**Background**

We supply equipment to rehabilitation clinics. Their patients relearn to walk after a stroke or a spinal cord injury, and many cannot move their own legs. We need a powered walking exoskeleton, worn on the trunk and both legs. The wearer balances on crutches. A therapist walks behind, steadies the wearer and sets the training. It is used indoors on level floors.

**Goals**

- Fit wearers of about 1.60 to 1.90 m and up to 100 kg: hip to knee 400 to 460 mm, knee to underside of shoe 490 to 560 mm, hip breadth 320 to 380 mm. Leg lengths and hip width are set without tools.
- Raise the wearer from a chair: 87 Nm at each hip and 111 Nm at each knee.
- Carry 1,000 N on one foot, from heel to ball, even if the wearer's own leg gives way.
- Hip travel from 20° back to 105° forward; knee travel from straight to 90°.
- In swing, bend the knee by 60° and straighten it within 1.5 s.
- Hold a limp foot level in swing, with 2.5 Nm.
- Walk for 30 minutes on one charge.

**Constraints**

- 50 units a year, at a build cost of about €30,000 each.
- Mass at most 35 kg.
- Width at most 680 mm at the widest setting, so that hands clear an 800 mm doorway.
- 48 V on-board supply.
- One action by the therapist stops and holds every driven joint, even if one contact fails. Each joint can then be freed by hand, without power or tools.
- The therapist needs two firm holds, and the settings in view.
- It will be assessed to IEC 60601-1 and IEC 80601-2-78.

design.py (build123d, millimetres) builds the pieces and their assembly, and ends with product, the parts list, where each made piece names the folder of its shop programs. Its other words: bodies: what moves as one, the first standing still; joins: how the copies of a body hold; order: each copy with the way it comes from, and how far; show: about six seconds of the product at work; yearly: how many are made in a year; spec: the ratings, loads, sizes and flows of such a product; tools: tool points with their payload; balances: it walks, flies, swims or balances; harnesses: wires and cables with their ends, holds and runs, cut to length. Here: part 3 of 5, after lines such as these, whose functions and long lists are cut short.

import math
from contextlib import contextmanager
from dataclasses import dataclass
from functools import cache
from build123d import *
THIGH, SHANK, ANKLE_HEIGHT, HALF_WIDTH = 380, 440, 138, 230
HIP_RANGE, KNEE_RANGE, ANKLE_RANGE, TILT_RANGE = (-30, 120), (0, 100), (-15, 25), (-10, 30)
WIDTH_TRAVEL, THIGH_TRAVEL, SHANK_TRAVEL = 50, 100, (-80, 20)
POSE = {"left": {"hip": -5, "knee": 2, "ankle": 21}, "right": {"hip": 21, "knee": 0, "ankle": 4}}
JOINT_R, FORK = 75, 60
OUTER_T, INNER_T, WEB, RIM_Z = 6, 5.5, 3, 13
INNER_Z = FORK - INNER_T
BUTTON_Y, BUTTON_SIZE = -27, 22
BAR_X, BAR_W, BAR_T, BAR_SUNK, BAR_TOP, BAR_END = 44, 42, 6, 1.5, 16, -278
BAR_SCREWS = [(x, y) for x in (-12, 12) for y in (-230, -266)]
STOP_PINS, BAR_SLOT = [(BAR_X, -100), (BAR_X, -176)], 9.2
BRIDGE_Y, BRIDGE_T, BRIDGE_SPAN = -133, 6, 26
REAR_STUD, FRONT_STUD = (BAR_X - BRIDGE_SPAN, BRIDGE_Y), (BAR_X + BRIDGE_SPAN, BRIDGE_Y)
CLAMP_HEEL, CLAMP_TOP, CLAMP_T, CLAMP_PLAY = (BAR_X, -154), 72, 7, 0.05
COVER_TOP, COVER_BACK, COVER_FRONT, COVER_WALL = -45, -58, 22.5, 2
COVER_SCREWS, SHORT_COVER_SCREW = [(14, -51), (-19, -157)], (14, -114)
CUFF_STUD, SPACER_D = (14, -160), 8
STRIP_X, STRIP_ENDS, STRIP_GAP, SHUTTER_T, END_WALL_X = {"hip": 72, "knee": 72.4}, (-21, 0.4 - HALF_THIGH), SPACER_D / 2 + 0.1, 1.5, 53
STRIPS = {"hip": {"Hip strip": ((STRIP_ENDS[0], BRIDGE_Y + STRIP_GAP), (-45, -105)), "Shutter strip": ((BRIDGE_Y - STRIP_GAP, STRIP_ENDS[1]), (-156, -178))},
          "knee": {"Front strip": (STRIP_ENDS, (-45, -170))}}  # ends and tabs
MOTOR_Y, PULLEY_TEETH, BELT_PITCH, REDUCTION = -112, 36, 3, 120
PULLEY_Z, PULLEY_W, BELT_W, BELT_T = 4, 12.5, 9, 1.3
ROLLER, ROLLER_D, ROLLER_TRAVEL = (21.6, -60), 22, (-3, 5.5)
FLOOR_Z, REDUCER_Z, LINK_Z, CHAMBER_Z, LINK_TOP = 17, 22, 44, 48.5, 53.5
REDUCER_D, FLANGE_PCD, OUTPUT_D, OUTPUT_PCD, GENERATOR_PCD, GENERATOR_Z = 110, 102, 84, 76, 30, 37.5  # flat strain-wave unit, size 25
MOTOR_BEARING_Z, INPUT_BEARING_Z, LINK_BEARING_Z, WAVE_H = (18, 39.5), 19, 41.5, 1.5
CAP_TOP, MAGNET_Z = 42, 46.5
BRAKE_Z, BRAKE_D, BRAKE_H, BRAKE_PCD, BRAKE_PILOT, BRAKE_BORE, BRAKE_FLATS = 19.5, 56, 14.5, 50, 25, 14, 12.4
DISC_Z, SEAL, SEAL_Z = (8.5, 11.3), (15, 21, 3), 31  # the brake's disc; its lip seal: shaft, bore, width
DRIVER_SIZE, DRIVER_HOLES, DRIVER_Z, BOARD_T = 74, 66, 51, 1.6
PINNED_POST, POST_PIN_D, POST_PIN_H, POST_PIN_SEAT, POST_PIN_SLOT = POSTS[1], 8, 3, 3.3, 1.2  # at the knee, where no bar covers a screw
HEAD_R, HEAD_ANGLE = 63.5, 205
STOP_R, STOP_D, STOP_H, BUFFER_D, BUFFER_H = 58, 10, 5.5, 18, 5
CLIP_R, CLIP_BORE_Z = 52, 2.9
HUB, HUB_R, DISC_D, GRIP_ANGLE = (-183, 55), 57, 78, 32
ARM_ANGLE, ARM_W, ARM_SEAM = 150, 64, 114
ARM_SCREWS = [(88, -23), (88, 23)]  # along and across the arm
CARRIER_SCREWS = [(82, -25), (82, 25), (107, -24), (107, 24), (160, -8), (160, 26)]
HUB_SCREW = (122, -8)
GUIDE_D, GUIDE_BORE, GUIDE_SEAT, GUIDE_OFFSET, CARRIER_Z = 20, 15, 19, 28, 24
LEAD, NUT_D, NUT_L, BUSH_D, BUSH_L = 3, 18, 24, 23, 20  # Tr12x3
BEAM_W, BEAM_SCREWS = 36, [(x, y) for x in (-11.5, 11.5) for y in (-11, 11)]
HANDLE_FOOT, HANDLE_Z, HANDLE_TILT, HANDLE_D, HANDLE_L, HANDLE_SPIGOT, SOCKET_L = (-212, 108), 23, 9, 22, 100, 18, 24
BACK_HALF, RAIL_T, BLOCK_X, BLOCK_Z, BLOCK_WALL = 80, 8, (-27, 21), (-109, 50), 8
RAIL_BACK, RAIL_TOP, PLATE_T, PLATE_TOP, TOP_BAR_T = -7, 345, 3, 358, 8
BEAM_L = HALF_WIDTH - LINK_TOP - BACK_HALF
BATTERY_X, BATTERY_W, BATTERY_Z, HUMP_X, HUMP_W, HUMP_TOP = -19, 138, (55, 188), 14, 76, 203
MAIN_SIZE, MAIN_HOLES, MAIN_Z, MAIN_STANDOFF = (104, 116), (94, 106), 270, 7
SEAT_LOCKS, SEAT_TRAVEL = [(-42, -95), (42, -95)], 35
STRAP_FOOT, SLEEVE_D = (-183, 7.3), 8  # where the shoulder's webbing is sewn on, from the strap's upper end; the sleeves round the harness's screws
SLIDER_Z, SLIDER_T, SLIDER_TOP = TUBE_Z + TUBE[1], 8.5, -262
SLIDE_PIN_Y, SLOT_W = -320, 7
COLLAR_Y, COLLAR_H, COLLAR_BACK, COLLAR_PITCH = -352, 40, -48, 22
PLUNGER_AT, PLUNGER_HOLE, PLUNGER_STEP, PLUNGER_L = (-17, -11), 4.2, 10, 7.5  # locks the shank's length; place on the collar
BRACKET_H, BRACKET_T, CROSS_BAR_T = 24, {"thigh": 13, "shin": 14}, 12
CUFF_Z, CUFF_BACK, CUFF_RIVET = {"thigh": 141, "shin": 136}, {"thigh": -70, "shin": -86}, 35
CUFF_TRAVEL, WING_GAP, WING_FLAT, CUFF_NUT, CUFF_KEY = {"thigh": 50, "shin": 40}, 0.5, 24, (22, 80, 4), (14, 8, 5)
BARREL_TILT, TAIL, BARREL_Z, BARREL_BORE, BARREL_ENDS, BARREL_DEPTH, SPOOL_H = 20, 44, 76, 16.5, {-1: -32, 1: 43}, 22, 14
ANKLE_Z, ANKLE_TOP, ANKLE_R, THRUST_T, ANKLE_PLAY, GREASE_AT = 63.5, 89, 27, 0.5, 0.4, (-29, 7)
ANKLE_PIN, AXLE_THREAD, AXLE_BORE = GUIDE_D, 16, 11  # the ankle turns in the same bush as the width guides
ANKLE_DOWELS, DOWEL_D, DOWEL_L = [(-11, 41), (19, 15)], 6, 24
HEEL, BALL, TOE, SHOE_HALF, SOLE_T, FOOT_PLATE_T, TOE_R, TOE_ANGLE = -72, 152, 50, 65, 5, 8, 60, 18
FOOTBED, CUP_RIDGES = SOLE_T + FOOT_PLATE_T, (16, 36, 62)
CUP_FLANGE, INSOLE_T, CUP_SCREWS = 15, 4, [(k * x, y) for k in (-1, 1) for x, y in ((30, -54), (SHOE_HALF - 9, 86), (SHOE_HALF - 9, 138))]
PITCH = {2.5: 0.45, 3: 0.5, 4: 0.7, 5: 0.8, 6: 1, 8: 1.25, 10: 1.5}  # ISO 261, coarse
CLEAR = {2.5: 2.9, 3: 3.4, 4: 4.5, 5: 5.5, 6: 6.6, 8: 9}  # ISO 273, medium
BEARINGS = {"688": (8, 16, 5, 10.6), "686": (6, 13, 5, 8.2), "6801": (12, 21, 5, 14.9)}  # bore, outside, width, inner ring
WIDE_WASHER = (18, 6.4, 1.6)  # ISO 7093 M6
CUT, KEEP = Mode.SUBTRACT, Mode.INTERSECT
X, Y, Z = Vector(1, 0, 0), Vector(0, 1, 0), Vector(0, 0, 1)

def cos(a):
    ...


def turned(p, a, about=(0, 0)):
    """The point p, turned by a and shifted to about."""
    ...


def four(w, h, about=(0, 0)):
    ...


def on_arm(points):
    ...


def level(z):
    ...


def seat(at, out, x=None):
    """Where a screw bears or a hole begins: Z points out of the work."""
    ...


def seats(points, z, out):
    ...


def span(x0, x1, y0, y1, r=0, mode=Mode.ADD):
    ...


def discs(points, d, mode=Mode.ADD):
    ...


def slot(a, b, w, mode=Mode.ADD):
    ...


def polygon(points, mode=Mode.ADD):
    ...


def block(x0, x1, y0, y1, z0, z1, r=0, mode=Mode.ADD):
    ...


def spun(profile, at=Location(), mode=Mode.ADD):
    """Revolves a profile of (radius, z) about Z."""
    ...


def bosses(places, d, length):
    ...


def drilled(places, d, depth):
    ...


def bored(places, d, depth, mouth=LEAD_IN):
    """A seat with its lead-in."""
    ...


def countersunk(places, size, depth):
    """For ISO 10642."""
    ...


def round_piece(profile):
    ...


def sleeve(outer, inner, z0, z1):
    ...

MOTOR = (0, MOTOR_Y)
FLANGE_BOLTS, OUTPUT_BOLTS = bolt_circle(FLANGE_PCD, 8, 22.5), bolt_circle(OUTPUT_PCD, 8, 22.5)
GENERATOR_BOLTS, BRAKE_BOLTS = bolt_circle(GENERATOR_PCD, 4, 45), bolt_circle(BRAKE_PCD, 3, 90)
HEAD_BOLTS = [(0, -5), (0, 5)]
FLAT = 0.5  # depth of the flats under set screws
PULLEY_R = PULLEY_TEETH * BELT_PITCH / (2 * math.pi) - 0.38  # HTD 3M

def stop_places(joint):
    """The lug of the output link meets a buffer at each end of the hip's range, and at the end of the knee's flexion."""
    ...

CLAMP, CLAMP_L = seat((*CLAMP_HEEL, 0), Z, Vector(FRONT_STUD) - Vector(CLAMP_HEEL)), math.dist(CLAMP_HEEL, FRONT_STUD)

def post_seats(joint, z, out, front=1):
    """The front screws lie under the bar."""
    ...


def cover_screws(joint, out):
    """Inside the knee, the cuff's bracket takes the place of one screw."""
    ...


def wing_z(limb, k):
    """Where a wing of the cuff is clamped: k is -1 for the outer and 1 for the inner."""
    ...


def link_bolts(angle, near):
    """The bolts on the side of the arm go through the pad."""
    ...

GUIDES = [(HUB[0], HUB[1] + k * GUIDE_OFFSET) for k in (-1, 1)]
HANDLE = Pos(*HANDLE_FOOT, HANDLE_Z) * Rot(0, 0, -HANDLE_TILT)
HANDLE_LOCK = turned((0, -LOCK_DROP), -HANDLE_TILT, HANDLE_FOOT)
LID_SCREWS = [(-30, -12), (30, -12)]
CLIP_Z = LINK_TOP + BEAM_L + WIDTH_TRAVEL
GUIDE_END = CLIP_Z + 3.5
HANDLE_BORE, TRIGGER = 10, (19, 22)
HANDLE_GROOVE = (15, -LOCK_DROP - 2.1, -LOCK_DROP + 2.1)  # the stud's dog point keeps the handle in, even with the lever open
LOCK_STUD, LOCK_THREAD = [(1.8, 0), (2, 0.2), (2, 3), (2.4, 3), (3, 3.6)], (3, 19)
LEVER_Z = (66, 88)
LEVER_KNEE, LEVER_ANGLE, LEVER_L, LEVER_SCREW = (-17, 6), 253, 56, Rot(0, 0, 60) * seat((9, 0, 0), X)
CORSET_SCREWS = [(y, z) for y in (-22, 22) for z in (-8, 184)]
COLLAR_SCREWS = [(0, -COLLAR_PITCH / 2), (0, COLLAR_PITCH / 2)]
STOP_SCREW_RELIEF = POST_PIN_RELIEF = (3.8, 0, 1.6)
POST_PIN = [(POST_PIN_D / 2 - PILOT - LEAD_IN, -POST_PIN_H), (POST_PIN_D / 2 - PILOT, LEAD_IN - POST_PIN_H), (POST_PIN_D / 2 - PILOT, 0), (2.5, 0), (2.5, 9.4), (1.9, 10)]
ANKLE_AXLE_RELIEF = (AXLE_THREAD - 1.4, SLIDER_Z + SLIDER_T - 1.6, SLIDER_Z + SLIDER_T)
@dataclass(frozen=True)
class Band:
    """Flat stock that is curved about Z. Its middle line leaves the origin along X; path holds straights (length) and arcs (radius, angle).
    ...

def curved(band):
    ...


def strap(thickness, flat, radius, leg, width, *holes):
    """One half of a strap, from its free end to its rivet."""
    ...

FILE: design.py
def cuff_wing(r, *windows):
    """Half of a cuff's shell."""
    rivet, key = WING_FLAT + r * math.pi / 2 + 56 - r, (CUFF_KEY[0] - CUFF_KEY[1]) / 2
    return Band(WING_T, (WING_FLAT, (r, 90), 69 - r), ((0, -55), (0.85, -55), (1, -48)), ((0, 55), (0.85, 55), (1, 48)), tuple((rivet, k * CUFF_RIVET, 6.2) for k in (-1, 1)),
                False, (((WING_FLAT / 2 - key, 0), (WING_FLAT / 2 + key, 0), CUFF_KEY[1] + 0.2),), windows, RIVET_HEAD)


def wing_liner(r, t):
    return Band(t, (WING_FLAT, (r - (WING_T + t) / 2, 90), 91 - r), ((0, -60), (0.7, -60), (1, -48)), ((0, 60), (0.7, 60), (1, 48)), paired=False)


def cuff_straps(limb, leg):
    """The end that carries the buckle, and the strap that runs through it with length to spare; both begin between wing and liner."""
    flat = WING_GAP + WING_FLAT + WING_R[limb] - (WING_T + WEBBING) / 2 + RIVET_BITE - STRAP_R
    return strap(WEBBING, LAP + flat, STRAP_R, leg - WEBBING, 50), strap(WEBBING, LAP + CUFF_TRAVEL[limb] + flat, STRAP_R, leg, 50)


def front_belt(r):
    """Across the belly and through both buckles; its spare length is folded on the flanks."""
    front = BELT_HALF - r - FACET * cos(FACET_ANGLE), (r + WEBBING, FACET_ANGLE), FACET, (r + WEBBING, 90 - FACET_ANGLE)
    return Band(WEBBING, (*front, BELT_SPARE / 2, (1.5 * WEBBING, -180), BELT_SPARE / 2), -25, 25)


def seat_slots(width):
    return tuple(((y, z), (y, z + SEAT_TRAVEL), width) for y, z in SEAT_LOCKS if y > 0)


SPLIT, BUCKLE_RIVET = 1.5, (7, 0, 4.2)  # SPLIT: half the gap between the ends of a shoe's strap
RIVET_HEAD, RIVET_BITE = 9.4, 0.25  # RIVET_BITE: how far a cuff's rivet squeezes its webbing
WEBBING, STRAP_R, LAP = 2, 36, 20  # LAP: how far a fixed end reaches past the middle of its buckle
WING_T, WING_R = 2.5, {"thigh": 47, "shin": 35}  # inside its liner, the thigh's cuff opens from 128 to 178 and the shin's from 100 to 140
# The thigh cuffs pass each other with 32.5 + 2 x (width setting - cuff opening): 28 for hips of 360 and thighs of 160, 32 for 400 and 178.
WINGS = {"thigh": cuff_wing(WING_R["thigh"]), "shin": cuff_wing(WING_R["shin"], (45, 85, -40, -9, 10), (45, 85, 9, 40, 10))}
OUTER_WING = cuff_wing(WING_R["thigh"], (79, 130, -BRACKET_H / 2 - 0.5, BRACKET_H / 2 + 0.5, 3))  # straddles its bracket, to lie close to the thigh's link
CUFF_TAB = Band(WEBBING, (WING_FLAT, (WING_R["shin"] + (WING_T + WEBBING) / 2, 28), 1), -13, 13, paired=False)
LINERS = {"thigh": wing_liner(WING_R["thigh"], 6), "shin": wing_liner(WING_R["shin"], 8)}
CUFF_STRAPS = {"thigh": cuff_straps("thigh", 118), "shin": cuff_straps("shin", 80)}
HEEL_CUP = Band(3, (5, (SHOE_HALF - 6.5, 90), 161), 0, ((0, 74), (0.25, 70), (0.45, 54), (0.62, 36), (1, 34)), ((193, 18, 6.2), (245, 22, 6.2), (125, 19, 6.2)))  # takes a shoe 124 wide
INSTEP_STRAP, TOE_STRAP = strap(4, SHOE_HALF - 36 - SPLIT, 38, 34, 50, BUCKLE_RIVET), strap(4, SHOE_HALF - 36 - SPLIT, 38, 48, 38, BUCKLE_RIVET)
STRAP_TAIL = Band(2, (28, (32, 56), 54), -10, 10, paired=False)
CORSET_EDGE, BINDING_H = ((0, 196), (0.08, 195), (0.3, 172), (0.5, 166), (0.8, 142), (1, 126)), 9
CORSET_HOLES = tuple((y, z, SLEEVE_D + 0.2) for y, z in CORSET_SCREWS if y > 0)
CORSET = Band(4, (45, (85, 90), 66, (91, 90), 34), ((0, -20), (0.5, -25), (1, 20)), CORSET_EDGE, CORSET_HOLES)
CORSET_BINDING = Band(6, CORSET.path, CORSET_EDGE, tuple((share, z + BINDING_H) for share, z in CORSET_EDGE))
CORSET_STAY, STAYS = Band(2, (1, (94, 7), 1), 0, 156), ((112, 14), (270, 0))  # way along the corset, and height
BINDING_TAB, TAB_AT = (28, 26, 2), 230
# Only the back is stiff. The soft wings draw apart over the belly panel, from a girth of 850 to 1170, and the belts run out with them.
CORSET_SHELL = Band(2, (45, (82, 24), 1), ((0, -19), (0.45, -19), (1, 10)), ((0, 194), (0.4, 194), (1, 165)), CORSET_HOLES)
BELLY_PANEL = Band(2, (39, (88, 90), 28), 24, 122)
FLANK_PAD, FLANK_AT, BACK_PAD = Band(8, (1, (79, 50), 34), -75, 75, paired=False), 103.3, (50, 166, 10)
BELT_HALF, FACET, FACET_ANGLE, BELT_SPARE = 132 + WEBBING / 2, 2 * LAP, 55, 160  # a buckle sits on each facet
BELLY = CORSET.end[1] + CORSET.thickness / 2
BELT_ROWS = ((44, 68, BELLY + 9), (28, 108, BELLY + 45))  # corner radius, length along the flank, place of the front
CHEST_BELT, LAP_BELT = (front_belt(r) for r, *_ in BELT_ROWS)
CHEST_BELT_END, LAP_BELT_END = (Band(WEBBING, (FACET, (r, 90 - FACET_ANGLE), leg), -25, 25, paired=False) for r, leg, _ in BELT_ROWS)
SEAT_PLATE = Band(2, (55, (76, 36), 1), ((0, -110), (0.6, -110), (1, -92)), -42, slots=seat_slots(CLEAR[5]))
SEAT_PAD = Band(10, (55, (70, 62), 10), ((0, -112), (0.6, -110), (1, -66)), -27, slots=seat_slots(21))
SHOULDER_STRAP = Band(4, (48, (60, 14), 26, (17, 120), 24, (170, 46), 80), -25, 25, ((12, 0, SLEEVE_D + 0.2), (36, 0, SLEEVE_D + 0.2)), paired=False)
# The webbing runs from the corset through the strap's buckle; its folded tail lets the loop out from 440 to 900
ADJUSTER, ADJUSTER_BASE, FOLD = (30, 33, 9.5), 1.5, 140
ADJUSTER_Y = SHOULDER_STRAP.end[1] + (SHOULDER_STRAP.thickness + WEBBING) / 2 + ADJUSTER_BASE
SHOULDER_WEBBING = Band(WEBBING, (24, (16, 90), ADJUSTER_Y - STRAP_FOOT[1] - 32, (16, -90), 38, (5, 180), FOLD, (4, -180), FOLD, (4, 180), FOLD), -12.5, 12.5, paired=False)
SHOULDER_PAD = Band(10, (10, (163, 46), 50), -27, 27, paired=False)
LEG_LOOP = Band(4, (20, (52, 90), 70, (52, 90), 18), ((0, -20), (0.5, -32), (1, -30)), ((0, 30), (0.5, 45), (1, 62)))
LOOP_TAB, HANGER = Band(2, (20, (55, 45), 1), -24, 52), (25, 190, 2)


def make_cuff_shell():
    return curved(WINGS["shin"])


def make_thigh_shell():
    return curved(WINGS["thigh"])


def make_outer_thigh_shell():
    return curved(OUTER_WING)


def make_cuff_tab():
    return curved(CUFF_TAB)


def make_cuff_liner():
    return curved(LINERS["shin"])


def make_thigh_liner():
    return curved(LINERS["thigh"])


def make_thigh_strap_end():
    return curved(CUFF_STRAPS["thigh"][0])


def make_thigh_strap():
    return curved(CUFF_STRAPS["thigh"][1])


def make_shin_strap_end():
    return curved(CUFF_STRAPS["shin"][0])


def make_shin_strap():
    return curved(CUFF_STRAPS["shin"][1])


def make_heel_cup():
    """A stiff shell that anchors both straps; its flange is screwed to the foot plate."""
    t = HEEL_CUP.thickness
    flange = Band(CUP_FLANGE - 1, (5, (HEEL_CUP.path[1][0] - (CUP_FLANGE + 1 - t) / 2, 90), HEEL_CUP.path[2]), 0, INSOLE_T)
    with BuildPart() as part:
        add(curved(HEEL_CUP))
        with Locations((0, (CUP_FLANGE + 1 - t) / 2)):
            add(curved(flange))
        with Locations(*((0, -t / 2, z) for z in CUP_RIDGES)):
            add(curved(Band(2, (5, (HEEL_CUP.path[1][0] + t / 2, 76)), -1.5, 1.5)))
        countersunk(seats([(x, y - HEEL - t / 2) for x, y in CUP_SCREWS], INSOLE_T, Z), 4, INSOLE_T)
        for s, z, d in HEEL_CUP.all_holes:  # the rivets lie flush inside
            bored([HEEL_CUP.inside(s, z)], d, t, (RIVET_HEAD - d) / 2)
        with BuildSketch(Plane.YZ):  # a window in each side
            slot((32, 52), (48, 48), 9)
        extrude(amount=SHOE_HALF, both=True, mode=CUT)
    return part.part


def make_instep_strap():
    return curved(INSTEP_STRAP)


def make_toe_strap():
    return curved(TOE_STRAP)


def make_strap_tail():
    return curved(STRAP_TAIL)


def make_corset():
    return curved(CORSET)


def make_corset_shell():
    return curved(CORSET_SHELL)


def make_belly_panel():
    return curved(BELLY_PANEL)


def make_corset_binding():
    return curved(CORSET_BINDING)


def make_corset_stay():
    return curved(CORSET_STAY)


def make_seat_plate():
    return curved(SEAT_PLATE)


def make_chest_belt():
    return curved(CHEST_BELT)


def make_lap_belt():
    return curved(LAP_BELT)


def make_chest_belt_end():
    return curved(CHEST_BELT_END)


def make_lap_belt_end():
    return curved(LAP_BELT_END)


def make_loop_tab():
    return curved(LOOP_TAB)


def make_seat_pad():
    return curved(SEAT_PAD)


def make_shoulder_strap():
    return curved(SHOULDER_STRAP)


def make_shoulder_webbing():
    return curved(SHOULDER_WEBBING)


def make_leg_loop():
    return curved(LEG_LOOP)


def make_flank_pad():
    return curved(FLANK_PAD)


def make_shoulder_pad():
    return curved(SHOULDER_PAD)


def patch(w, h, t):
    with BuildPart() as part:
        with BuildSketch():
            RectangleRounded(w, h, t)
        extrude(amount=t)
    return part.part


def make_back_pad():
    return patch(*BACK_PAD)


def make_seat_cushion():  # keeps the wearer off the pad's nuts
    with BuildPart() as part:
        with BuildSketch():
            span(-54, 54, -110, -28, 8)
        extrude(amount=10)
    return part.part


def make_loop_hanger():
    return patch(*HANGER)


def make_binding_tab():
    return patch(*BINDING_TAB)


def make_buckle():
    """Fast on one end of 50 mm webbing, it grips the other anywhere along its length; body and lever are drawn as one"""
    with BuildPart() as part:
        with BuildSketch():
            RectangleRounded(66, 58, 6)
            discs([(0, -35), (0, 35)], 24, CUT)
            for x in (-27, 27):
                slot((x, -23), (x, 23), 4, CUT)
        extrude(amount=6)
        block(-20, 20, -21, 21, 6, 12, 5)
        chamfer(part.edges().group_by(Axis.Z)[-1], 2.5)
        for x in (-15, 15):
            block(x - 4, x + 4, -29, 29, -2 * WEBBING - 2, 0)
        block(-20, 20, -25.2, 25.2, -2 * WEBBING, 0, mode=CUT)
    return part.part


def make_cuff_buckle():
    """A loop pulls its lever open."""
    buckle = make_buckle()
    with BuildPart() as part:
        add(buckle)
        with BuildSketch(Plane.YZ):
            span(-27, -1, 9, 26, 7)
            span(-24, -4, 12, 23, 4, CUT)
        extrude(amount=4, both=True)
    return part.part


def make_shoulder_buckle():
    """Sewn to the shoulder strap, it grips the webbing anywhere along its length; body and lever are drawn as one"""
    length, w, h = ADJUSTER
    with BuildPart() as part:
        block(-length / 2, length / 2, -w / 2, w / 2, 0, h, 3)
        chamfer(part.edges().group_by(Axis.Z)[-1], 2)
        block(-length, length, SHOULDER_WEBBING.bottom - 0.2, SHOULDER_WEBBING.top + 0.2, ADJUSTER_BASE, ADJUSTER_BASE + WEBBING, mode=CUT)
    return part.part


def make_ratchet_buckle():
    """The ratchet is riveted to one half of a strap and its ladder to the other; both are drawn as one"""
    with BuildPart() as part:
        with BuildSketch(Plane.XZ) as side:
            polygon([(-4, 0), (28, 0), (32, 12), (18, 17), (-4, 13)])
            fillet(side.vertices(), 2)
            discs([(2, 9)], 5, CUT)
        extrude(amount=15, both=True)
        block(-20, 13, -11, 11, 5, 20, mode=CUT)
        block(-12.5, 0, -10, 10, 0, 5, 6)
        drilled(seats([(k * (SPLIT + BUCKLE_RIVET[0]), 0) for k in (-1, 1)], 0, -Z), BUCKLE_RIVET[2], 5)
    return part.part


# ================================================================ standard parts
def cam_lever(stud, length, d, width=16):
    """Eccentric lever with its stud; it bears on z = 0, and its blade lies along -Y."""
    with BuildPart() as part:
        with BuildSketch(Plane.YZ) as side:
            polygon([(0, 17.5), (-18, 17), (-length, 11), (-length, 8), (-18, 12), (0, 8)])
            discs([(0, 10)], 16)
        extrude(amount=width / 2, both=True)
        drilled([seat((k * width / 2, 0, 10), X * k) for k in (-1, 1)], 7, 0.6)
        block(-2.6, 2.6, -4, 9, 12, 19, mode=CUT)
        bosses([Pos(0, 0, 3)], 16.5, 3)
        bosses([Pos()], d, stud)
    return part.part


def hand_lever(stud, length, d):
    """Adjustable clamping lever with a brass tip; its arm lies along Y."""
    with BuildPart() as part:
        spun([(0, -stud), (d / 2 - 0.6, -stud), (d / 2, 0.6 - stud), (d / 2, 0), (6, 0), (7.5, 5), (7.5, 16), (5, 18), (0, 18)])
        with BuildSketch(Plane.YZ) as side:
            polygon([(0, 8), (18, 13), (length, 13), (length, 18), (16, 19), (0, 15)])
            fillet(side.vertices(), 1.5)
        extrude(amount=5.5, both=True)
    return part.part


def screw(standard, d, length):
    r, tip = d / 2, [(0, -length), (0.38 * d, -length), (d / 2, 0.12 * d - length)]
    head = {"ISO4762": {2.5: 4.5, 3: 5.5, 4: 7, 5: 8.5}.get(d, 0) / 2, "ISO7380": 0.95 * d}.get(standard)
    with BuildPart() as part:
        if standard == "ISO4762":
            spun([*tip, (r, 0), (head, 0), (head, 0.9 * d), (head - 0.1 * d, d), (0, d)])
        elif standard == "ISO7380":
            spun([*tip, (r, 0), (head, 0), (head, 0.08 * d), (0.91 * head, 0.22 * d), (0.42 * head, 0.55 * d), (0, 0.55 * d)])
        elif standard == "ISO10642":
            spun([*tip, (r, -0.62 * d), (1.12 * d, 0), (0, 0)])
        elif standard == "TAPPING":
            spun([*tip, (r, 0), (0.9 * d, 0), (0.9 * d, 0.4 * d), (0.6 * d, 0.7 * d), (0, 0.7 * d)])
        else:
            spun([*tip, (r, 0), (0, 0)])
        top = part.part.bounding_box().max.Z
        with BuildSketch(level(round(top, 3))):
            RegularPolygon(0.25 * d if standard == "ISO4026" else 0.31 * d, 6, major_radius=False)
        extrude(amount=-0.35 * d, mode=CUT)
    return part.part


def nut(d, flats, height, collar=0):
    with BuildPart() as part:
        with BuildSketch():
            RegularPolygon(flats / 2, 6, major_radius=False)
        extrude(amount=height)
        if collar:
            bosses([Pos(0, 0, height + collar)], flats - 0.5, collar)
        Hole(d / 2)
    return part.part


def rivet(d, grip):
    head = [(0, 0.6 * d), (0.53 * d, 0.43 * d), (0.875 * d, 0), (d / 2, 0)]
    return round_piece(head + [(r, -grip - z) for r, z in head[::-1]])


def flush_rivet(grip):
    """Its head is countersunk, and its other end is set over a flat washer."""
    head = RIVET_HEAD / 2
    return round_piece([(1.2, 0), (head, 0), (3, 3 - head), (3, -grip), (6, -grip), (6, -grip - 0.8), (1.2, -grip - 0.8)])

def bearing_ring(size, inner):  # balls and seals are drawn as part of the outer ring, and run in the inner ring's groove
    bore, outside, width, shoulder = BEARINGS[size]
    back, r = (bore / 2, shoulder / 2) if inner else (outside / 2, shoulder / 2 + 0.1)
    return round_piece([(back, 0), (r, 0), (r, width / 2 - 0.8), (r - 0.5, width / 2 - 0.5), (r - 0.5, width / 2 + 0.5), (r, width / 2 + 0.8), (r, width), (back, width)])


def make_clinch_nut():
    return round_piece([(2.5, -0.9), (3.2, -0.9), (3.2, 0), (4.35, 0), (4.35, 2), (2.5, 2)])


def make_clinch_standoff():
    return sleeve(4.2, 3, 0, MAIN_STANDOFF + PLATE_T)


def make_battery_standoff():
    return sleeve(7.1, 4, 0, BLOCK_X[1] + PLATE_T - HUMP_X)


def make_pad_washer():
    return sleeve(15, 5.3, 0, 1)


def harness_sleeve(length):
    """The screw is tightened on it and not on the fabric, so that its tip ends in its nut, 5 short of the battery."""
    return sleeve(SLEEVE_D, 5.3, 0, length)


def make_thick_washer():
    return sleeve(15, 5.3, 0, 2)


def make_pad_nut():
    return sleeve(20, 5, 0, 5)


def make_insert():
    return sleeve(4, 3, -6, 0)


def make_wide_washer():
    return sleeve(*WIDE_WASHER[:2], 0, WIDE_WASHER[2])


def make_dowel():
    r = DOWEL_D / 2
    return round_piece([(0, 0), (r - 0.6, 0), (r, 0.6), (r, DOWEL_L - 0.6), (r - 0.6, DOWEL_L), (0, DOWEL_L)])


def make_thrust_washer():
    return sleeve(32, ANKLE_PIN + 0.2, 0, THRUST_T)


# ================================================================ how the pieces go together
PIECES, PLACES, BODIES, JOINS, ORDER, NAMED = {}, {}, {"trunk": []}, [], [[]], {}
MOTION = {key: [] for key in ("joints", "stops", "couples", "loops", "springs", "drives")}
TEAL, GREY, BLACK = "#1d5c66 paint", "#585b62 paint", "#17181a"
AL, AL_HARD, STAINLESS = "aluminium 6061-T6", "aluminium 7075-T6", "stainless steel 303"


def made(material, finish, *names):
    for name in names:
        for full in (name[:-1] + "left", name[:-1] + "right") if name.endswith("*") else (name,):
            PIECES[full] = {"folder": full.lower().replace(" ", "_"), "material": material, "finish": finish}


def bought(name, what, material, finish, grams, threads=(), **more):
    PIECES[name] = {"bought": what, "material": material, "finish": finish, "grams": grams, **({"threads": list(threads)} if threads else {}), **more}


def thread(places, d, length, male=False, pitch=None):
    return [{"male": male, "d": d, "pitch": pitch or PITCH[d], "from": list(p.position), "to": list((p * Pos(0, 0, -length)).position)} for p in places]


made(AL_HARD, "aluminium", "Outer hip plate *", "Inner hip plate *", "Outer knee plate *", "Inner knee plate *", "Scale bar", "Guide bar", "Clamp bridge", "Guide clamp",
     "Pelvic arm *", "Knee link", "Side rail *", "Shank collar *", "Thigh bracket", "Shin bracket", "Cuff nut", "Hub carrier *")
made(AL, "aluminium", "Motor cap", "Rotor hub", "Centre cap", "Stud spacer", "Back plate", "Clamp pad", "Width housing", "Pelvic block", "Top bar", "Knee block", "Shank tube",
     "Ankle housing *", "Ankle cheek", "Spring barrel")
made(AL_HARD, TEAL, "Drive housing")
made(AL_HARD, f"{BLACK} paint", "Shank slider", "Stirrup *", "Foot plate")
made(AL_HARD, "#3d4144 paint", "Handle tube")
made(AL, f"{BLACK} paint", "Handle lever", "Cuff shell", "Thigh shell", "Outer thigh shell", "Seat plate")
made(STAINLESS, "stainless steel", "Motor shaft", "Input shaft", "Lock stud", "Slide pin", "Stop screw", "Ankle axle")
made("alloy steel 42CrMo4", "nickel", "Width guide")
made("phosphor bronze", "bronze", "Spring spool")
made("PA12", GREY, "Upper thigh cover *", "Lower thigh cover *", "Hub cover *", "Backpack cover")
made("PA12", f"{BLACK} plastic", "Tablet foot", "Tablet cradle", "Heel cup")
made("PA12", "#2f3336 plastic", "Crank disc", "Handle head", "Rail guard")
made("PA12", "#9c2a20 plastic", "Lever tip")
made("PA12", "#cfd0cb plastic", "Tube cap")
made("ABS", "#585b62 plastic", "Arm cover", "Knee cover", "Front strip", "Hip strip", "Shutter strip", "Slide shutter")
made("ABS", f"{BLACK} plastic", "Hub lid", "Cable tray", "Corset shell")
made("acetal (POM)", f"{BLACK} plastic", "Ankle ring")
made("acrylic", "#16302c plastic", "Indicator window")
made("rubber NR", "black rubber", "Sole")
made("rubber NBR", "black rubber", "Stop buffer")
made("foam", f"{BLACK} fabric", "Cuff liner", "Thigh liner", "Insole", "Seat pad", "Seat cushion", "Flank pad", "Back pad", "Shoulder pad", "Hip pad")
made("fabric", f"{BLACK} fabric", "Thigh strap", "Thigh strap end", "Shin strap", "Shin strap end", "Instep strap", "Toe strap", "Corset", "Corset binding", "Corset stay",
     "Chest belt", "Chest belt end", "Lap belt", "Lap belt end", "Belly panel", "Binding tab", "Shoulder strap", "Shoulder webbing", "Leg loop", "Loop tab", "Loop hanger")  # nylon laminated to foam
made("fabric", "#4a4d50 fabric", "Cuff tab")
made("PP", "#2f3336 plastic", "Strap tail")
made("FR4", "green plastic", "Driver board", "Main board", "Indicator board")
made("alloy steel 42CrMo4", "nickel", "Post pin")
PIECES["Post pin"]["threads"] = thread([Pos(0, 0, POST_PIN[-1][1])], 5, POST_PIN[-1][1] - POST_PIN_RELIEF[2], True)
PIECES["Slide pin"]["threads"] = thread([Pos(0, 0, SLIDER_Z + 8)], 5, 6.4, True)
PIECES["Lock stud"]["threads"] = thread([Pos(0, 0, LOCK_THREAD[1])], 6, LOCK_THREAD[1] - LOCK_THREAD[0], True)
PIECES["Stop screw"]["threads"] = thread([Pos(0, 0, 7)], 5, 5.4, True)
PIECES["Ankle axle"]["threads"] = thread([Pos(0, 0, ANKLE_AXLE_RELIEF[1])], AXLE_THREAD, 6.6, True, 1)
PIECES["Spring barrel"]["threads"] = thread([Pos(0, 0, 7)], 20, 5, True, 1)
PIECES["Shank slider"]["threads"] = thread([Pos(0, 0, SLIDER_Z + SLIDER_T)], AXLE_THREAD, SLIDER_T, pitch=1) + thread(
    seats([(0, SHANK + SLIDE_PIN_Y)] + [(x, SHANK + COLLAR_Y + y) for x, y in COLLAR_SCREWS], SLIDER_Z + SLIDER_T, Z), 5, SLIDER_T)
for hand, k in (("left", -1), ("right", 1)):
    PIECES[f"Ankle housing {hand}"]["threads"] = thread([seat((k * TAIL, y, BARREL_Z), Y * end) for end, y in BARREL_ENDS.items()], 20, 9, pitch=1)

REDUCER = "strain wave reducer, flat unit size 25, 120:1, 47 Nm, 117 Nm repeated and 204 Nm momentary peak, with crossed-roller bearing (129 Nm) and lip seal"
MOTOR_KIT = "frameless brushless motor 85 x 17, 48 V 250 W, 0.5 Nm, 1.4 Nm peak, 4800 rpm, with thermistor"
BRAKE, SCREW_SET, TABLET_UNIT = "enclosed spring-applied brake 56 x 14.5, 48 V 7 W, 1.32 Nm, with hand release and a seat for a shaft seal", "lead screw Tr12x3 with machined end and bronze nut", "tablet computer 8 inch, with its own battery and radio"
bought("Reducer flexspline", REDUCER, "steel", "steel", 500, thread(seats(FLANGE_BOLTS, REDUCER_Z, -Z), 4, 10))
bought("Reducer circular spline", REDUCER, "steel", "steel", 320, thread(seats(OUTPUT_BOLTS, LINK_Z, Z), 5, 10))
bought("Wave generator", REDUCER, "steel", "blackened steel", 90, thread(seats(GENERATOR_BOLTS, GENERATOR_Z, -Z), 3, 6))
bought("Motor stator", MOTOR_KIT, "steel", "copper", 185)
bought("Motor rotor", MOTOR_KIT, "steel", "blackened steel", 45)
bought("Brake body", BRAKE, "steel", "blackened steel", 145, thread(seats(BRAKE_BOLTS, 0, -Z), 3, 7))
bought("Brake disc", BRAKE, "steel", "steel", 15)
bought("Brake seal", "radial lip seal 15 x 21 x 3, NBR", "rubber", "black rubber", 1)
for name, kind, bore, grams in (("Motor pulley", "flanged", 8, 28), ("Input pulley", "without flanges", 10, 25)):
    bought(name, f"timing pulley HTD 3M, {PULLEY_TEETH} teeth, {kind}", "aluminium", "aluminium", grams, thread([seat((0, PULLEY_R, PULLEY_W / 2), Y)], 4, PULLEY_R - bore / 2))
bought("Belt", "timing belt HTD 333-3M-9", "rubber", "black rubber", 8)
bought("Tension roller", "acetal roller 22 x 9.5 on a ball bearing, with M5 stud", "steel", "white plastic", 12, thread([Pos(0, 0, 11)], 5, 7.5, True))
bought("Wave washer", "wave spring washer for a 16 mm bearing, 2.3 free, 25 N at 1.5", "spring steel", "blackened steel", 0.2)
bought("Encoder magnet", "diametral magnet 5 x 2.5", "steel", "nickel", 0.4)
bought("Encoder ring", "absolute magnetic scale ring 130 x 114", "stainless steel", "blackened steel", 32)
bought("Encoder head", "absolute magnetic read head, 3.3 V, SPI", "plastic", "black plastic", 7, thread(seats(HEAD_BOLTS, 0, -Z), 3, 7))
bought("Driver spacer", "hexagon spacer M3x9, male and female", "brass", "brass", 2, thread([Pos()], 3, 8, True) + thread([Pos(0, 0, DRIVER_Z - CAP_TOP)], 3, 6))
bought("Cable clip", "self-adhesive cable clip for a 3.5 mm bundle", "PA6", "white plastic", 0.3)
bought("Release button", "latching push button with a rear plunger (2 mm, 50 N) and a contact, 22 mm square bezel, M8x0.75, 24 V 50 mA", "plastic", "black plastic", 6, thread([Pos(0, 0, 9)], 8, 9, True, 0.75))
bought("Handle button", "sealed push button 7 mm with flying leads, 24 V 50 mA", "plastic", "steel", 2)
bought("Power button", "latching push button with square bezel, M16x1, 60 V 2 A", "stainless steel", "blackened steel", 22, thread([Pos()], 16, 14, True, 1))
bought("Stop button", "emergency stop button, two break contacts, M16x1, 60 V 1 A", "plastic", "red plastic", 20, thread([Pos()], 16, 14, True, 1))
bought("Panel nut", "panel nut M16x1", "brass", "nickel", 3, thread([Pos(0, 0, 3)], 16, 3, pitch=1))
bought("Battery", "lithium-ion battery pack 13S2P, 46.8 V 7 Ah, 20 A, in a case with two bolt sleeves, with protection board and thermistor", "plastic", "#24468c plastic", 1400)
bought("Tablet", TABLET_UNIT, "aluminium", "aluminium", 170)
bought("Tablet screen", TABLET_UNIT, "glass", "#0c0d10 plastic", 130)
bought("Lead screw", SCREW_SET, "steel", "steel", 98, thread(seats([(0, 0)], -4, -Z), 3, 10))
bought("Lead nut", SCREW_SET, "bronze", "bronze", 33)
bought("Screw bush", "steel-backed PTFE plain bush 10 x 12 x 20", "steel", "zinc steel", 5)
bought("Guide bush", "steel-backed PTFE plain bush 20 x 23 x 20", "steel", "zinc steel", 15)
bought("Ankle bush", "steel-backed PTFE plain bush 20 x 23 x 20", "steel", "zinc steel", 15)
bought("Thrust washer", "polymer thrust washer 20 x 32 x 0.5", "acetal (POM)", "#d8c98a plastic", 0.2)
bought("Guide circlip", "circlip DIN 471 20 x 1.2", "spring steel", "blackened steel", 1.4)
bought("Guide grommet", "cable grommet for a 15 mm bore", "rubber", "black rubber", 2)
bought("Wall grommet", "cable grommet for a 10.5 mm hole", "rubber", "black rubber", 0.5)
bought("Arm grommet", "oval cable grommet for a 12.4 x 28.4 slot", "rubber", "black rubber", 0.4)
bought("Thick washer", "thick washer DIN 7349 M5", "stainless steel", "blackened steel", 2.4)
bought("Wide washer", "wide washer ISO 7093 M6", "stainless steel", "stainless steel", 2.8)
bought("Pad nut", "round flat nut M5, 20 x 5", "steel", "blackened steel", 11, thread([Pos(0, 0, 5)], 5, 5))
bought("Pad washer", "wide washer ISO 7093 M5", "stainless steel", "blackened steel", 1.2)
SLEEVES = {"Corset sleeve": CORSET.thickness + CORSET_SHELL.thickness, "Strap sleeve": SHOULDER_STRAP.thickness}
for name, length in SLEEVES.items():
    bought(name, f"spacer sleeve 8 x 5.3 x {length}", "stainless steel", "stainless steel", round(0.22 * length, 1))
bought("Shoulder buckle", "cam buckle, a clip that grips 25 mm webbing", "acetal (POM)", "#26282c plastic", 8)
bought("Buckle", "quick-release cam buckle, a clip that grips 50 mm webbing", "acetal (POM)", "#26282c plastic", 24)
bought("Cuff buckle", "quick-release cam buckle with pull loop, a clip that grips 50 mm webbing", "acetal (POM)", "#26282c plastic", 26)
bought("Ratchet buckle", "ratchet buckle with its 20 mm ladder strap", "PA6", "#3a3d42 plastic", 18)
RIVET_GRIPS = {"Cuff rivet": WING_T + WEBBING - RIVET_BITE, "Shoe rivet": HEEL_CUP.thickness + TOE_STRAP.thickness, "Heel rivet": HEEL_CUP.thickness + WIDE_WASHER[2]}
for name, grip in RIVET_GRIPS.items():
    bought(name, f"countersunk tubular rivet 6 mm with its washer, grip {grip:g}", "aluminium", "aluminium", 0.7, set=True)
CAM_LEVERS = {"Bridge lever": (16, 66, 5), "Through lever": (82, 66, 5), "Cuff lever": (71, 74, 5), "Bracket lever": (34, 70, 8), "Small lever": (18, 40, 5), "Seat lever": (58, 56, 5)}  # stud, blade, thread
for name, (stud, blade, size) in CAM_LEVERS.items():
    bought(name, f"eccentric cam lever M{size}, {blade} long, stud cut to {stud}", "aluminium", "aluminium" if name in ("Bridge lever", "Through lever") else f"{BLACK} paint", round(blade / 3 + stud * size ** 2 / 150),
           thread([Pos(0, 0, 3 * size - stud)], size, 3 * size, True))
bought("Lock plunger", "index plunger M8 with pull knob and lock nut, hardened 4 mm pin, 5 mm travel", "steel", "blackened steel", 25, thread([Pos()], 8, PLUNGER_L, True))
HAND_LEVERS = {"Width lever": (10, 40, 6), "Shank lever": (20, 80, 8)}  # stud, arm, thread
for name, (stud, arm, size) in HAND_LEVERS.items():
    bought(name, f"adjustable clamping lever M{size}x{stud}, brass tip, {arm} long", "PA6", f"{BLACK} plastic", round(arm / 4 + stud / 3), thread([Pos()], size, stud, True))
for name, what in {"Reducer seal": "ORING 88x1.5", "Nut M5": "ISO4032 M5", "Lock nut M5": "ISO7040 M5",
                   "Button nut": "ISO4035 M8x0.75", "Clinch nut": "CLINCH M5", "Clinch standoff": "STANDOFF M3x10", "Insert": "INSERT M3x6",
                   "Battery standoff": "STANDOFF M4x10", "Dowel": "ISO2338 6x24", "Buckle rivet": "RIVET 4x9", "Charge socket": "JACK 5.5x2.1"}.items():
    PIECES[name] = {"bought": what}
PIECES["Grease plug"] = {"bought": "ISO4026 M8x6", "finish": "blackened steel"}
for size in BEARINGS:
    for ring in ("inner", "outer"):
        PIECES[f"Bearing {size} {ring} ring"] = {"bought": f"BEARING {size}"}
SCREW_NAMES = {"ISO4762": "Cap screw", "ISO7380": "Button screw", "ISO10642": "Countersunk screw", "ISO4026": "Set screw", "TAPPING": "Tapping screw"}


def upright(x, y, z):
    """Stands a piece with X across, Y forward and Z up in a leg's frame."""
    return Location(Plane((x, y, z), x_dir=Z, z_dir=Y))


OVER = Rot(0, 180, 0)


class Site:
    """A frame on one body. On the right leg every place is the mirror image of the left one's."""

    def __init__(self, frame, body, side="left"):
        self.frame, self.body, self.side = frame, body, side

    def at(self, place=Location(), body=None):
        return Site(self.frame * place, body or self.body, self.side)

    def point(self, *p):
        x, y, z = (self.frame * Pos(*p)).position
        return [round(v, 4) for v in (x, y if self.side == "left" else -y, z)]

    def way(self, v):
        return [round((a - b) / 1000, 6) for a, b in zip(self.point(*Vector(v) * 1000), self.point(0, 0, 0))]

    def location(self, place=Location(), flip=X):
        """flip: the axis along which the piece is symmetric, or mirrored in its other hand."""
        here = self.at(place)
        x, z = (Vector(here.way(v)) * (-1 if self.side == "right" and v is flip else 1) for v in (X, Z))
        return Location(Plane(here.point(0, 0, 0), x_dir=x, z_dir=z))

    def unmirrored(self):
        """For a unit that is built alike on both sides."""
        return Site(self.location(), self.body)

    def copy(self, piece, place=Location(), flip=X):
        piece = piece.replace("*", self.side)
        PLACES.setdefault(piece, []).append(self.location(place, flip))
        BODIES.setdefault(self.body, []).append(name := f"{piece}-{len(PLACES[piece])}")
        return name

    def step(self, names, way=None, travel=60, **how):
        ORDER[-1].append({"put": names, **({"from": self.way(way), "travel": travel} if way is not None else {}), **how})

    def put(self, piece, place=Location(), way=None, travel=60, flip=X, join=None, **how):
        names = [self.copy(piece, p, flip) for p in (place if isinstance(place, list) else [place])]
        self.step(names, way, travel, **how)
        JOINS.extend([name, *join] for name in names if join)
        return names if isinstance(place, list) else names[0]

    def screws(self, standard, d, length, places):
        """Screws that go into metal are set with medium threadlocker."""
        size = f"{'M' * (standard != 'TAPPING')}{d}x{length}"
        PIECES[piece := f"{SCREW_NAMES[standard]} {size}"] = {"bought": f"{standard} {size}", "finish": "zinc steel"}
        return self.put(piece, places, Plane(places[0]).z_dir, length + 12)

    def bearing(self, size, place, way, housing, turning):
        inner, outer = turning.copy(f"Bearing {size} inner ring", place), self.copy(f"Bearing {size} outer ring", place)
        self.step([inner, outer], way, 45)
        JOINS.extend([[outer, housing, "glue"]] if housing else [])
        return inner

    @contextmanager
    def group(self, name, way, travel=80):
        """What is built aside, and then fitted as one."""
        ORDER.append([])
        yield
        steps = ORDER.pop()
        ORDER[-1].append({"group": name, "steps": steps})
        self.step(["@" + name], way, travel)

    def joint(self, name, kind, moves, axis, at=(0, 0, 0), **more):
        turn = -1 if self.side == "right" and kind == "hinge" else 1
        MOTION["joints"].append({"name": name, "type": kind, "on": self.body, "moves": moves.body, "at": self.point(*at), "axis": self.way(axis * turn), **more})

    def clip(self, on, at, out, along):
        """A cable clip stuck on a face, as a hold of a harness."""
        name = self.put("Cable clip", seat(at, out, Vector(along).cross(out)), out, 12, join=(on, "glue"))
        return {"by": name, "at": self.point(*(Vector(at) + out * CLIP_BORE_Z)), "along": self.way(along)}


def stops(joint, ends, *pairs):
    MOTION["stops"].extend({"joint": joint, "at": end, "between": list(pair)} for end, pair in zip(ends, pairs * 2))


def from_pose(limits, angle):
    return [limit - angle for limit in limits]


def fit_drive(name, half, output, axis):
    """Motor, belt stage, brake, reducer, encoders and driver in their housing"""
    site, unit = half.unmirrored(), {}
    shaft, rotor = site.at(body=f"{name} input"), site.at(body=f"{name} rotor")
    motor = lambda z=0: Pos(*MOTOR, z)
    housing = site.put("Drive housing")
    site.put("Reducer seal", Pos(0, 0, REDUCER_Z - 0.6), Z)
    unit["head"] = site.put("Encoder head", Rot(0, 0, HEAD_ANGLE) * Pos(HEAD_R, 0, REDUCER_Z), Z)
    site.screws("ISO10642", 3, 10, seats([turned((HEAD_R, y), HEAD_ANGLE) for _, y in HEAD_BOLTS], FLOOR_Z, -Z))
    input_ring = site.bearing("6801", Pos(0, 0, INPUT_BEARING_Z), Z, housing, shaft)
    # The brake lies inside the flexspline, past the belt, and holds 160 Nm at the joint. Sealant under its back and the lip seal keep it dry.
    unit["brake"] = site.copy("Brake body", Pos(0, 0, BRAKE_Z))
    site.step([unit["brake"], shaft.copy("Brake disc", Pos(0, 0, BRAKE_Z))], Z)
    site.screws("ISO10642", 3, 8, seats(BRAKE_BOLTS, FLOOR_Z, -Z))
    site.put("Brake seal", Pos(0, 0, SEAL_Z), Z, 30, join=(unit["brake"], "press"))
    with site.group(f"{name} reducer", Z):
        flexspline, spline, generator = site.copy("Reducer flexspline"), output.copy("Reducer circular spline"), shaft.copy("Wave generator")
        site.step([flexspline, spline, generator])
        unit["shaft"] = shaft.put("Input shaft", way=-Z, join=(input_ring, "press"))
        shaft.screws("ISO10642", 3, 8, seats(GENERATOR_BOLTS, GENERATOR_Z - 3, -Z))
    site.screws("ISO10642", 4, 12, seats(FLANGE_BOLTS, FLOOR_Z, -Z))
    site.put("Tension roller", Pos(*ROLLER, FLOOR_Z), -Z)
    site.put("Nut M5", Pos(*ROLLER, REDUCER_Z) * Rot(0, 0, 15), Z)
    first = site.bearing("688", motor(MOTOR_BEARING_Z[0]), Z, housing, rotor)
    unit["stator"] = site.put("Motor stator", motor(), Z, join=(housing, "glue"))
    with site.group(f"{name} rotor", Z):
        motor_shaft = rotor.put("Motor shaft", motor(), join=(first, "press"))
        hub = rotor.put("Rotor hub", motor(), -Z, join=(motor_shaft, "press"))
        magnets = rotor.put("Motor rotor", motor(), Z, join=(hub, "glue"))
        JOINS.append([motor_shaft, site.bearing("688", motor(MOTOR_BEARING_Z[1]), Z, None, rotor), "press"])
        rotor.put("Encoder magnet", motor(MAGNET_Z), Z, join=(motor_shaft, "glue"))
    site.put("Wave washer", motor(MOTOR_BEARING_Z[1] + 5), Z)
    site.put("Motor cap", motor(), Z)
    site.put("Driver spacer", seats(four(DRIVER_HOLES, DRIVER_HOLES, MOTOR), CAP_TOP, Z), Z)
    pulleys = []
    for turning, piece, place, bore in ((rotor, "Motor pulley", motor(PULLEY_Z), 8), (shaft, "Input pulley", Pos(0, 0, PULLEY_Z), 10)):
        pulleys.append(turning.put(piece, place, -Z))
        turning.screws("ISO4026", 4, 10, [place * seat((0, bore / 2 - FLAT + 10, PULLEY_W / 2), Y)])
    shaft.screws("ISO4762", 5, 10, seats([(0, 0)], PULLEY_Z, -Z))  # takes the key that winds the joint by hand
    belt = site.put("Belt", Pos(0, 0, PULLEY_Z + (PULLEY_W - BELT_W) / 2), in_place="wound")  # hooked on the motor's pulley and slid onto the plain one, with the roller slack
    unit["board"] = site.put("Driver board", motor(DRIVER_Z + BOARD_T) * OVER, Z)
    site.screws("ISO7380", 3, 6, seats(four(DRIVER_HOLES, DRIVER_HOLES, MOTOR), DRIVER_Z + BOARD_T, Z))
    half.joint(f"{name} input", "hinge", shaft, axis, (0, 0, INPUT_BEARING_Z))
    half.joint(f"{name} rotor", "hinge", rotor, axis, (*MOTOR, MOTOR_BEARING_Z[1]))
    MOTION["couples"] += [{"follows": f"{name} input", "drive": name, "ratio": -(REDUCTION + 1) * axis.Z, "between": [generator, spline], "unit": True},
                          {"follows": f"{name} rotor", "drive": f"{name} input", "between": pulleys, "belt": belt}]
    # 0.5 and 1.4 Nm at 4800 rpm, through 121:1 at 70 %; the driver limits the peak to the reducer's, and the belt then pulls 80 N
    MOTION["drives"].append({"joint": name, "by": [unit["stator"], magnets], "rated": 42, "peak": 117, "speed": 238, "brake": True})
    return {**unit, "site": site, "housing": housing}


def fit_link(site, name, link):
    """The link's own pilot centres the input shaft's second bearing on the reducer."""
    site.put("Encoder ring", way=-Z, join=(link, "glue"))
    site.bearing("686", Pos(0, 0, LINK_BEARING_Z), -Z, link, site.at(body=f"{site.side} {name} input"))


def bolt_link(site, angle):
    site.screws("ISO10642", 5, 16, link_bolts(angle, near=True))
    site.screws("ISO10642", 5, 12, link_bolts(angle, near=False))


def fit_outer_plate(joint, half, unit):
    with half.group(f"{half.side} outer {joint} plate", -Z):
        unit["outer"] = plate = half.put(f"Outer {joint} plate *")
        half.put("Centre cap", way=-Z, join=(plate, "glue"))
        unit["button"] = half.put("Release button", Pos(0, BUTTON_Y), -Z)
        half.put("Button nut", Pos(0, BUTTON_Y, WEB), Z)


def fit_inner_plate(joint, half, unit, front):
    """front: 1 where the plate's front lies toward +X, else -1."""
    edge = half.at(Pos(front * STRIP_X[joint], 0, (OUTER_T + INNER_Z) / 2) * Rot(0, 90, 0))
    strips = [edge.put(piece, way=-X) for piece in STRIPS[joint]]
    if joint == "hip":
        edge.put("Slide shutter", Pos(0, 0, -1 - SHUTTER_T / 2), -X, join=(strips[-1], "glue"))
    with half.group(f"{half.side} inner {joint} plate", Z, 30):
        unit["inner"] = plate = half.put(f"Inner {joint} plate *")
        half.put("Centre cap", Pos(0, 0, FORK) * OVER, Z, join=(plate, "glue"))
        half.put("Stop buffer", [Pos(front * x, y, INNER_Z - BUFFER_H) for x, y in stop_places(joint)], -Z, join=(plate, "glue"))
        if joint == "hip":
            unit["joint clip"] = half.clip(plate, (0, -CLIP_R, FORK - WEB), -Z, -Y)
            unit["slide clip"] = half.clip(plate, (LOOP_X, -180, INNER_Z), -Z, -Y)
    for z, out in ((0, -Z), (FORK, Z)):
        half.screws("ISO10642", 5, 16, post_seats(joint, z, out, front))


LOOP_X = 64  # plane of the wire loop that crosses the thigh slide


def halves(place=Pos(SPLIT, 0)):
    return [place, OVER * place]


def fit_belt(site, piece, band):
    """A front piece, which runs through a buckle on each flank."""
    facet = sum(band.lengths[:2])
    x, y, heading = band.at(facet, WEBBING)
    buckles, ends = [], []
    for k, place in zip((1, -1), halves(Pos(x, y) * Rot(0, 0, heading))):
        ends.append(site.put(f"{piece} end", place, X * k, 10, join=(NAMED["corset"], "sew")))
        buckles.append(site.put("Buckle", band.outside(k * (facet + LAP), 0), -Plane(place).x_dir, join=(ends[-1], "clamp")))
    front = site.put(piece, in_place="threaded")
    JOINS.extend([buckle, front, "clamp"] for buckle in buckles)
    return front


def fit_cuff(site, limb, shells, liner, droop):
    """Two rolled wings behind the limb, and two straps that buckle in front and swivel on their rivets to lie flat on it.
    The inner wing slides along the bracket to suit the limb, and its straps run out through their buckles."""
    name, title, wing, back = f"{site.side} {limb} cuff", limb.title(), WINGS[limb], CUFF_BACK[limb]
    bracket, wings, nuts, clamps = site.put(f"{title} bracket", flip=Y), [], [], []
    for k, body, shell, band, piece, reach in zip((-1, 1), (site, site.at(body=name)), shells, CUFF_STRAPS[limb], (f"{title} strap end", f"{title} strap"), (LAP, LAP + CUFF_TRAVEL[limb])):
        half = body.at(upright(back + WING_T / 2, 0, CUFF_Z[limb]) * Rot(0, 90 - 90 * k, 0))
        wings.append(half.put(shell, Pos(WING_GAP, 0), Y, 20, flip=Z))
        nuts.append(body.put("Cuff nut", seat((back + WING_T, 0, wing_z(limb, k)), X, Z), X, 20))
        behind = seat((back - CROSS_BAR_T, 0, wing_z(limb, k)), -X, Y)
        if limb == "shin" and k > 0:
            clamps.append(body.put("Small lever", behind, -X))
        else:
            clamps.append(body.put("Thick washer", behind, -X, 10))
            body.screws("ISO7380", 5, 20, [behind * Pos(0, 0, 2)])
        for height, angle in zip((-CUFF_RIVET, CUFF_RIVET), droop):
            s = wing.holes[0][0]
            loop = half.at(Pos(0, wing.at(s)[1], k * height) * Rot(180 - k * angle, 0, 0) * Pos(0, -band.at(band.holes[0][0])[1]))
            end = loop.put(piece, Pos(-reach, 0), -Y, 40, flip=Z) if k < 0 else loop.put(piece, Pos(-reach, 0), flip=Z, in_place="threaded")
            rivet = half.put("Cuff rivet", Pos(WING_GAP, 0) * wing.outside(s, k * height), X, 20)
            JOINS.extend([rivet, held, "stake"] for held in (end, wings[-1]))
            if k < 0:
                loop.put("Cuff buckle", seat((0, -1.5 * WEBBING, 0), -Y), -X, join=(end, "clamp"))
            if limb == "shin":
                half.put("Cuff tab", Pos(WING_GAP, -(WING_T + WEBBING) / 2, height), -Y, 10, flip=Z, join=(wings[-1], "glue"))
        half.put(liner, Pos(WING_GAP, (WING_T + LINERS[limb].thickness) / 2 + CUFF_NUT[2]), Y, 30, flip=Z, join=(wings[-1], "glue"))
    NAMED[name] = wings[0]
    site.joint(name, "slide", body, Z, (back - 1, 0, wing_z(limb, 1)), range=[0, CUFF_TRAVEL[limb]], after={f"{site.side} width": WIDTH_TRAVEL}, holds_by=[clamps[1], bracket])
    stops(name, (0, CUFF_TRAVEL[limb]), wings, (nuts[1], bracket))


def fit_hub(fixed, pelvis, wires):
    """Width slide and pelvic arm."""
    side, crank = pelvis.side, pelvis.at(Pos(*HUB) * Rot(0, 0, GRIP_ANGLE), f"{pelvis.side} crank")
    beam = fixed.at(Pos(*HUB, LINK_TOP))
    with beam.group(f"{side} width housing", -Z):
        housing = beam.put("Width housing")
        for z, way in ((0.5, -Z), (BEAM_L - BUSH_L - 0.5, Z)):
            beam.put("Guide bush", [Pos(0, k * GUIDE_OFFSET, z) for k in (-1, 1)], way, join=(housing, "press"))
        lead_nut = beam.put("Lead nut", way=-Z)
        for k in (-1, 1):
            beam.screws("ISO4026", 4, 8, [seat((k * (NUT_D / 2 + 8), 0, NUT_L / 2), X * k)])
    beam.screws("ISO4762", 5, 30, seats(BEAM_SCREWS, BEAM_L - 14, -Z))
    with pelvis.group(f"{side} pelvic arm", -Z, 190):
        carrier = wires["carrier"] = pelvis.put("Hub carrier *")
        wires["carrier clip"] = pelvis.at(Rot(0, 0, ARM_ANGLE)).clip(carrier, (108, 18, 13), -Y, -X)
        pelvis.put("Screw bush", Pos(*HUB), Z, join=(carrier, "press"))
        guides = pelvis.put("Width guide", [Pos(*p) for p in GUIDES], Z, join=(carrier, "press"))
        lead_screw = crank.put("Lead screw", way=Z)
        arm = pelvis.put("Pelvic arm *", way=Z, travel=180)
        pelvis.screws("ISO10642", 5, 20, seats(on_arm(CARRIER_SCREWS), LINK_TOP, Z))
        fit_link(pelvis, "hip", arm)
        pelvis.put("Hub lid", Pos(*HUB, LINK_TOP + 1), Z, 170, flip=Z)
        pelvis.at(Pos(*HUB)).screws("ISO7380", 3, 8, seats(LID_SCREWS, LINK_TOP + 2, Z))
        pelvis.put("Arm grommet", Rot(0, 0, ARM_ANGLE), Z, 20, flip=Y, join=(arm, "glue"))
        wires["arm clip"] = pelvis.clip(arm, (*turned((CLIP_R, 0), ARM_ANGLE), CHAMBER_Z), Z, (*turned((-1, 0), ARM_ANGLE), 0))
    clips = pelvis.put("Guide circlip", [Pos(*p, CLIP_Z) for p in GUIDES], in_place="opened")
    for which, p, guide in zip(("lower", "upper"), GUIDES, guides):
        grommet = pelvis.put("Guide grommet", Pos(*p, GUIDE_END), Z, 15, join=(guide, "press"))
        wires[f"{which} grommet"] = {"by": grommet, "at": pelvis.point(*p, GUIDE_END - 2.5), "along": pelvis.way(-Z)}
    lever = beam.put("Width lever", seat((0, -GUIDE_OFFSET - GUIDE_D / 2 - HAND_LEVERS["Width lever"][0], BEAM_L / 2), -Y, Z), -Y, 30)
    fixed.joint(f"{side} width", "slide", pelvis, -Z, (*GUIDES[1], LINK_TOP + BEAM_L / 2), range=[0, WIDTH_TRAVEL], holds_by=[lever, guides[0]])
    pelvis.joint(f"{side} crank", "hinge", crank, Z, (*HUB, CARRIER_Z + 10))
    stops(f"{side} width", (0, WIDTH_TRAVEL), (arm, housing), (clips[1], housing))
    MOTION["couples"].append({"follows": f"{side} crank", "drive": f"{side} width", "ratio": 360 / LEAD * (-1 if side == "left" else 1), "between": [lead_screw, lead_nut], "unit": True})
    return crank


def close_hub(pelvis, crank, wires):
    """Covers, crank and therapist's handle."""
    pelvis.put("Hub cover *", way=-Z, travel=90)
    pelvis.put("Arm cover", Rot(0, 0, ARM_ANGLE - 90), -Z)
    pelvis.screws("ISO7380", 3, 8, seats(on_arm([*ARM_SCREWS, HUB_SCREW]), -COVER_WALL, -Z))
    crank.put("Crank disc", way=-Z)
    crank.screws("ISO4762", 3, 16, seats([(0, 0)], -12, -Z))
    handle = pelvis.at(HANDLE * upright(0, 0, 0))
    with handle.group(f"{pelvis.side} handle", Z):
        tube = wires["tube"] = handle.put("Handle tube")
        head = handle.put("Handle head", Pos(0, 0, HANDLE_L), Z, join=(tube, "glue"))
        wires["trigger"] = handle.put("Handle button", seat((0, TRIGGER[0], HANDLE_L + TRIGGER[1] - 2), Y), Y, join=(head, "glue"))
    wires["handle"] = handle
    lock = pelvis.at(Pos(*HANDLE_LOCK, sum(LEVER_Z) / 2))
    pelvis.put("Lock stud", Pos(*HANDLE_LOCK, HANDLE_Z + HANDLE_GROOVE[0] / 2), Z, 30)
    with lock.group(f"{pelvis.side} handle lever", Z, 30):
        lever = lock.put("Handle lever", flip=Z)
        lock.at(Pos(*LEVER_KNEE) * Rot(0, 0, LEVER_ANGLE)).put("Lever tip", Pos(LEVER_L, 0), X, flip=Z, join=(lever, "glue"))
    lock.screws("ISO4026", 4, 6, [LEVER_SCREW])


def fit_thigh(pelvis, upper, lower, shank, wires):
    side, knee = upper.side, lower.at(Pos(0, -THIGH) * Rot(0, 0, 180))
    pelvis.joint(f"{side} hip", "hinge", upper, Z, (0, 0, 34), range=from_pose(HIP_RANGE, POSE[side]["hip"]))
    with upper.group(f"{side} hip drive", -Z):
        hip_unit = fit_drive(f"{side} hip", upper, pelvis.at(Rot(0, 0, ARM_ANGLE)), Z)
    bolt_link(pelvis, ARM_ANGLE)
    fit_outer_plate("hip", upper, hip_unit)
    fit_inner_plate("hip", upper, hip_unit, 1)
    upper.joint(f"{side} thigh length", "slide", lower, -Y, (BAR_X, BRIDGE_Y, 0), range=[0, THIGH_TRAVEL])
    slide = MOTION["joints"][-1]
    knee.joint(f"{side} knee", "hinge", shank, -Z, (0, 0, 34), range=from_pose(KNEE_RANGE, POSE[side]["knee"]))
    with lower.group(f"{side} knee", -Y, 130):
        knee_unit = fit_drive(f"{side} knee", knee, shank, -Z)
        with shank.group(f"{side} knee link", Z):
            link = shank.put("Knee link")
            fit_link(shank, "knee", link)
        bolt_link(shank, -90)
        for z, out in ((OUTER_T, -Z), (INNER_Z, Z)):
            knee.put("Post pin", seat((-PINNED_POST[0], PINNED_POST[1], z), -out), out, 25)
        fit_outer_plate("knee", knee, knee_unit)
        knee_unit["slide clip"] = lower.clip(knee_unit["outer"], (LOOP_X, -218, OUTER_T), Z, Y)
        knee.put("Stud spacer", Pos(-CUFF_STUD[0], CUFF_STUD[1]), Z)
        fit_inner_plate("knee", knee, knee_unit, -1)
    stops(f"{side} knee", from_pose(KNEE_RANGE[:1], POSE[side]["knee"]), (link, knee_unit["inner"]))
    bars = []
    for piece, place, out in (("Scale bar", Pos(BAR_X, 0, BAR_SUNK) * OVER, -Z), ("Guide bar", Pos(BAR_X, 0, FORK - BAR_SUNK), Z)):
        bars.append(lower.put(piece, place, out, 20))
        lower.at(place).screws("ISO10642", 4, 10, seats(BAR_SCREWS, BAR_T, Z))
    pin, _ = upper.put("Stop screw", seats(STOP_PINS, FORK - BAR_SUNK, -Z), Z, 25)
    upper.put("Guide clamp", CLAMP, Z, 25, flip=Y)
    upper.screws("ISO10642", 5, 25, seats([CLAMP_HEEL], CLAMP_TOP, Z))
    for half, piece, front in ((upper, "Upper thigh cover *", 1), (knee, "Lower thigh cover *", -1)):
        half.put(piece, way=X * -front, travel=135)
        for z, out in ((-COVER_WALL, -Z), (FORK + COVER_WALL, Z)):
            half.screws("ISO7380", 3, 6, seats([(front * x, y) for x, y in cover_screws("hip" if front > 0 else "knee", out)[:2]], z, out))
    knee.screws("ISO7380", 3, 5, seats([(-SHORT_COVER_SCREW[0], SHORT_COVER_SCREW[1])], -COVER_WALL, -Z))  # ends short of the motor's pulley
    upper.put("Hip pad", Pos(0, 0, FORK), Z, 20, flip=Y, join=(hip_unit["inner"], "glue"))
    bridge = upper.put("Clamp bridge", Pos(BAR_X, BRIDGE_Y, BAR_SUNK - BAR_T) * OVER, -Z)
    upper.put("Stud spacer", Pos(*FRONT_STUD), X, 20)
    for piece, stud in (("Bridge lever", REAR_STUD), ("Through lever", FRONT_STUD)):
        upper.put(piece, Pos(*stud, BAR_SUNK - BAR_T - BRIDGE_T) * OVER, -Z, 100)
    slide["holds_by"] = [bridge, bars[0]]
    stops(f"{side} thigh length", (0, THIGH_TRAVEL), (hip_unit["outer"], knee_unit["outer"]), (pin, bars[1]))
    wires.update(hip=hip_unit, knee=knee_unit)
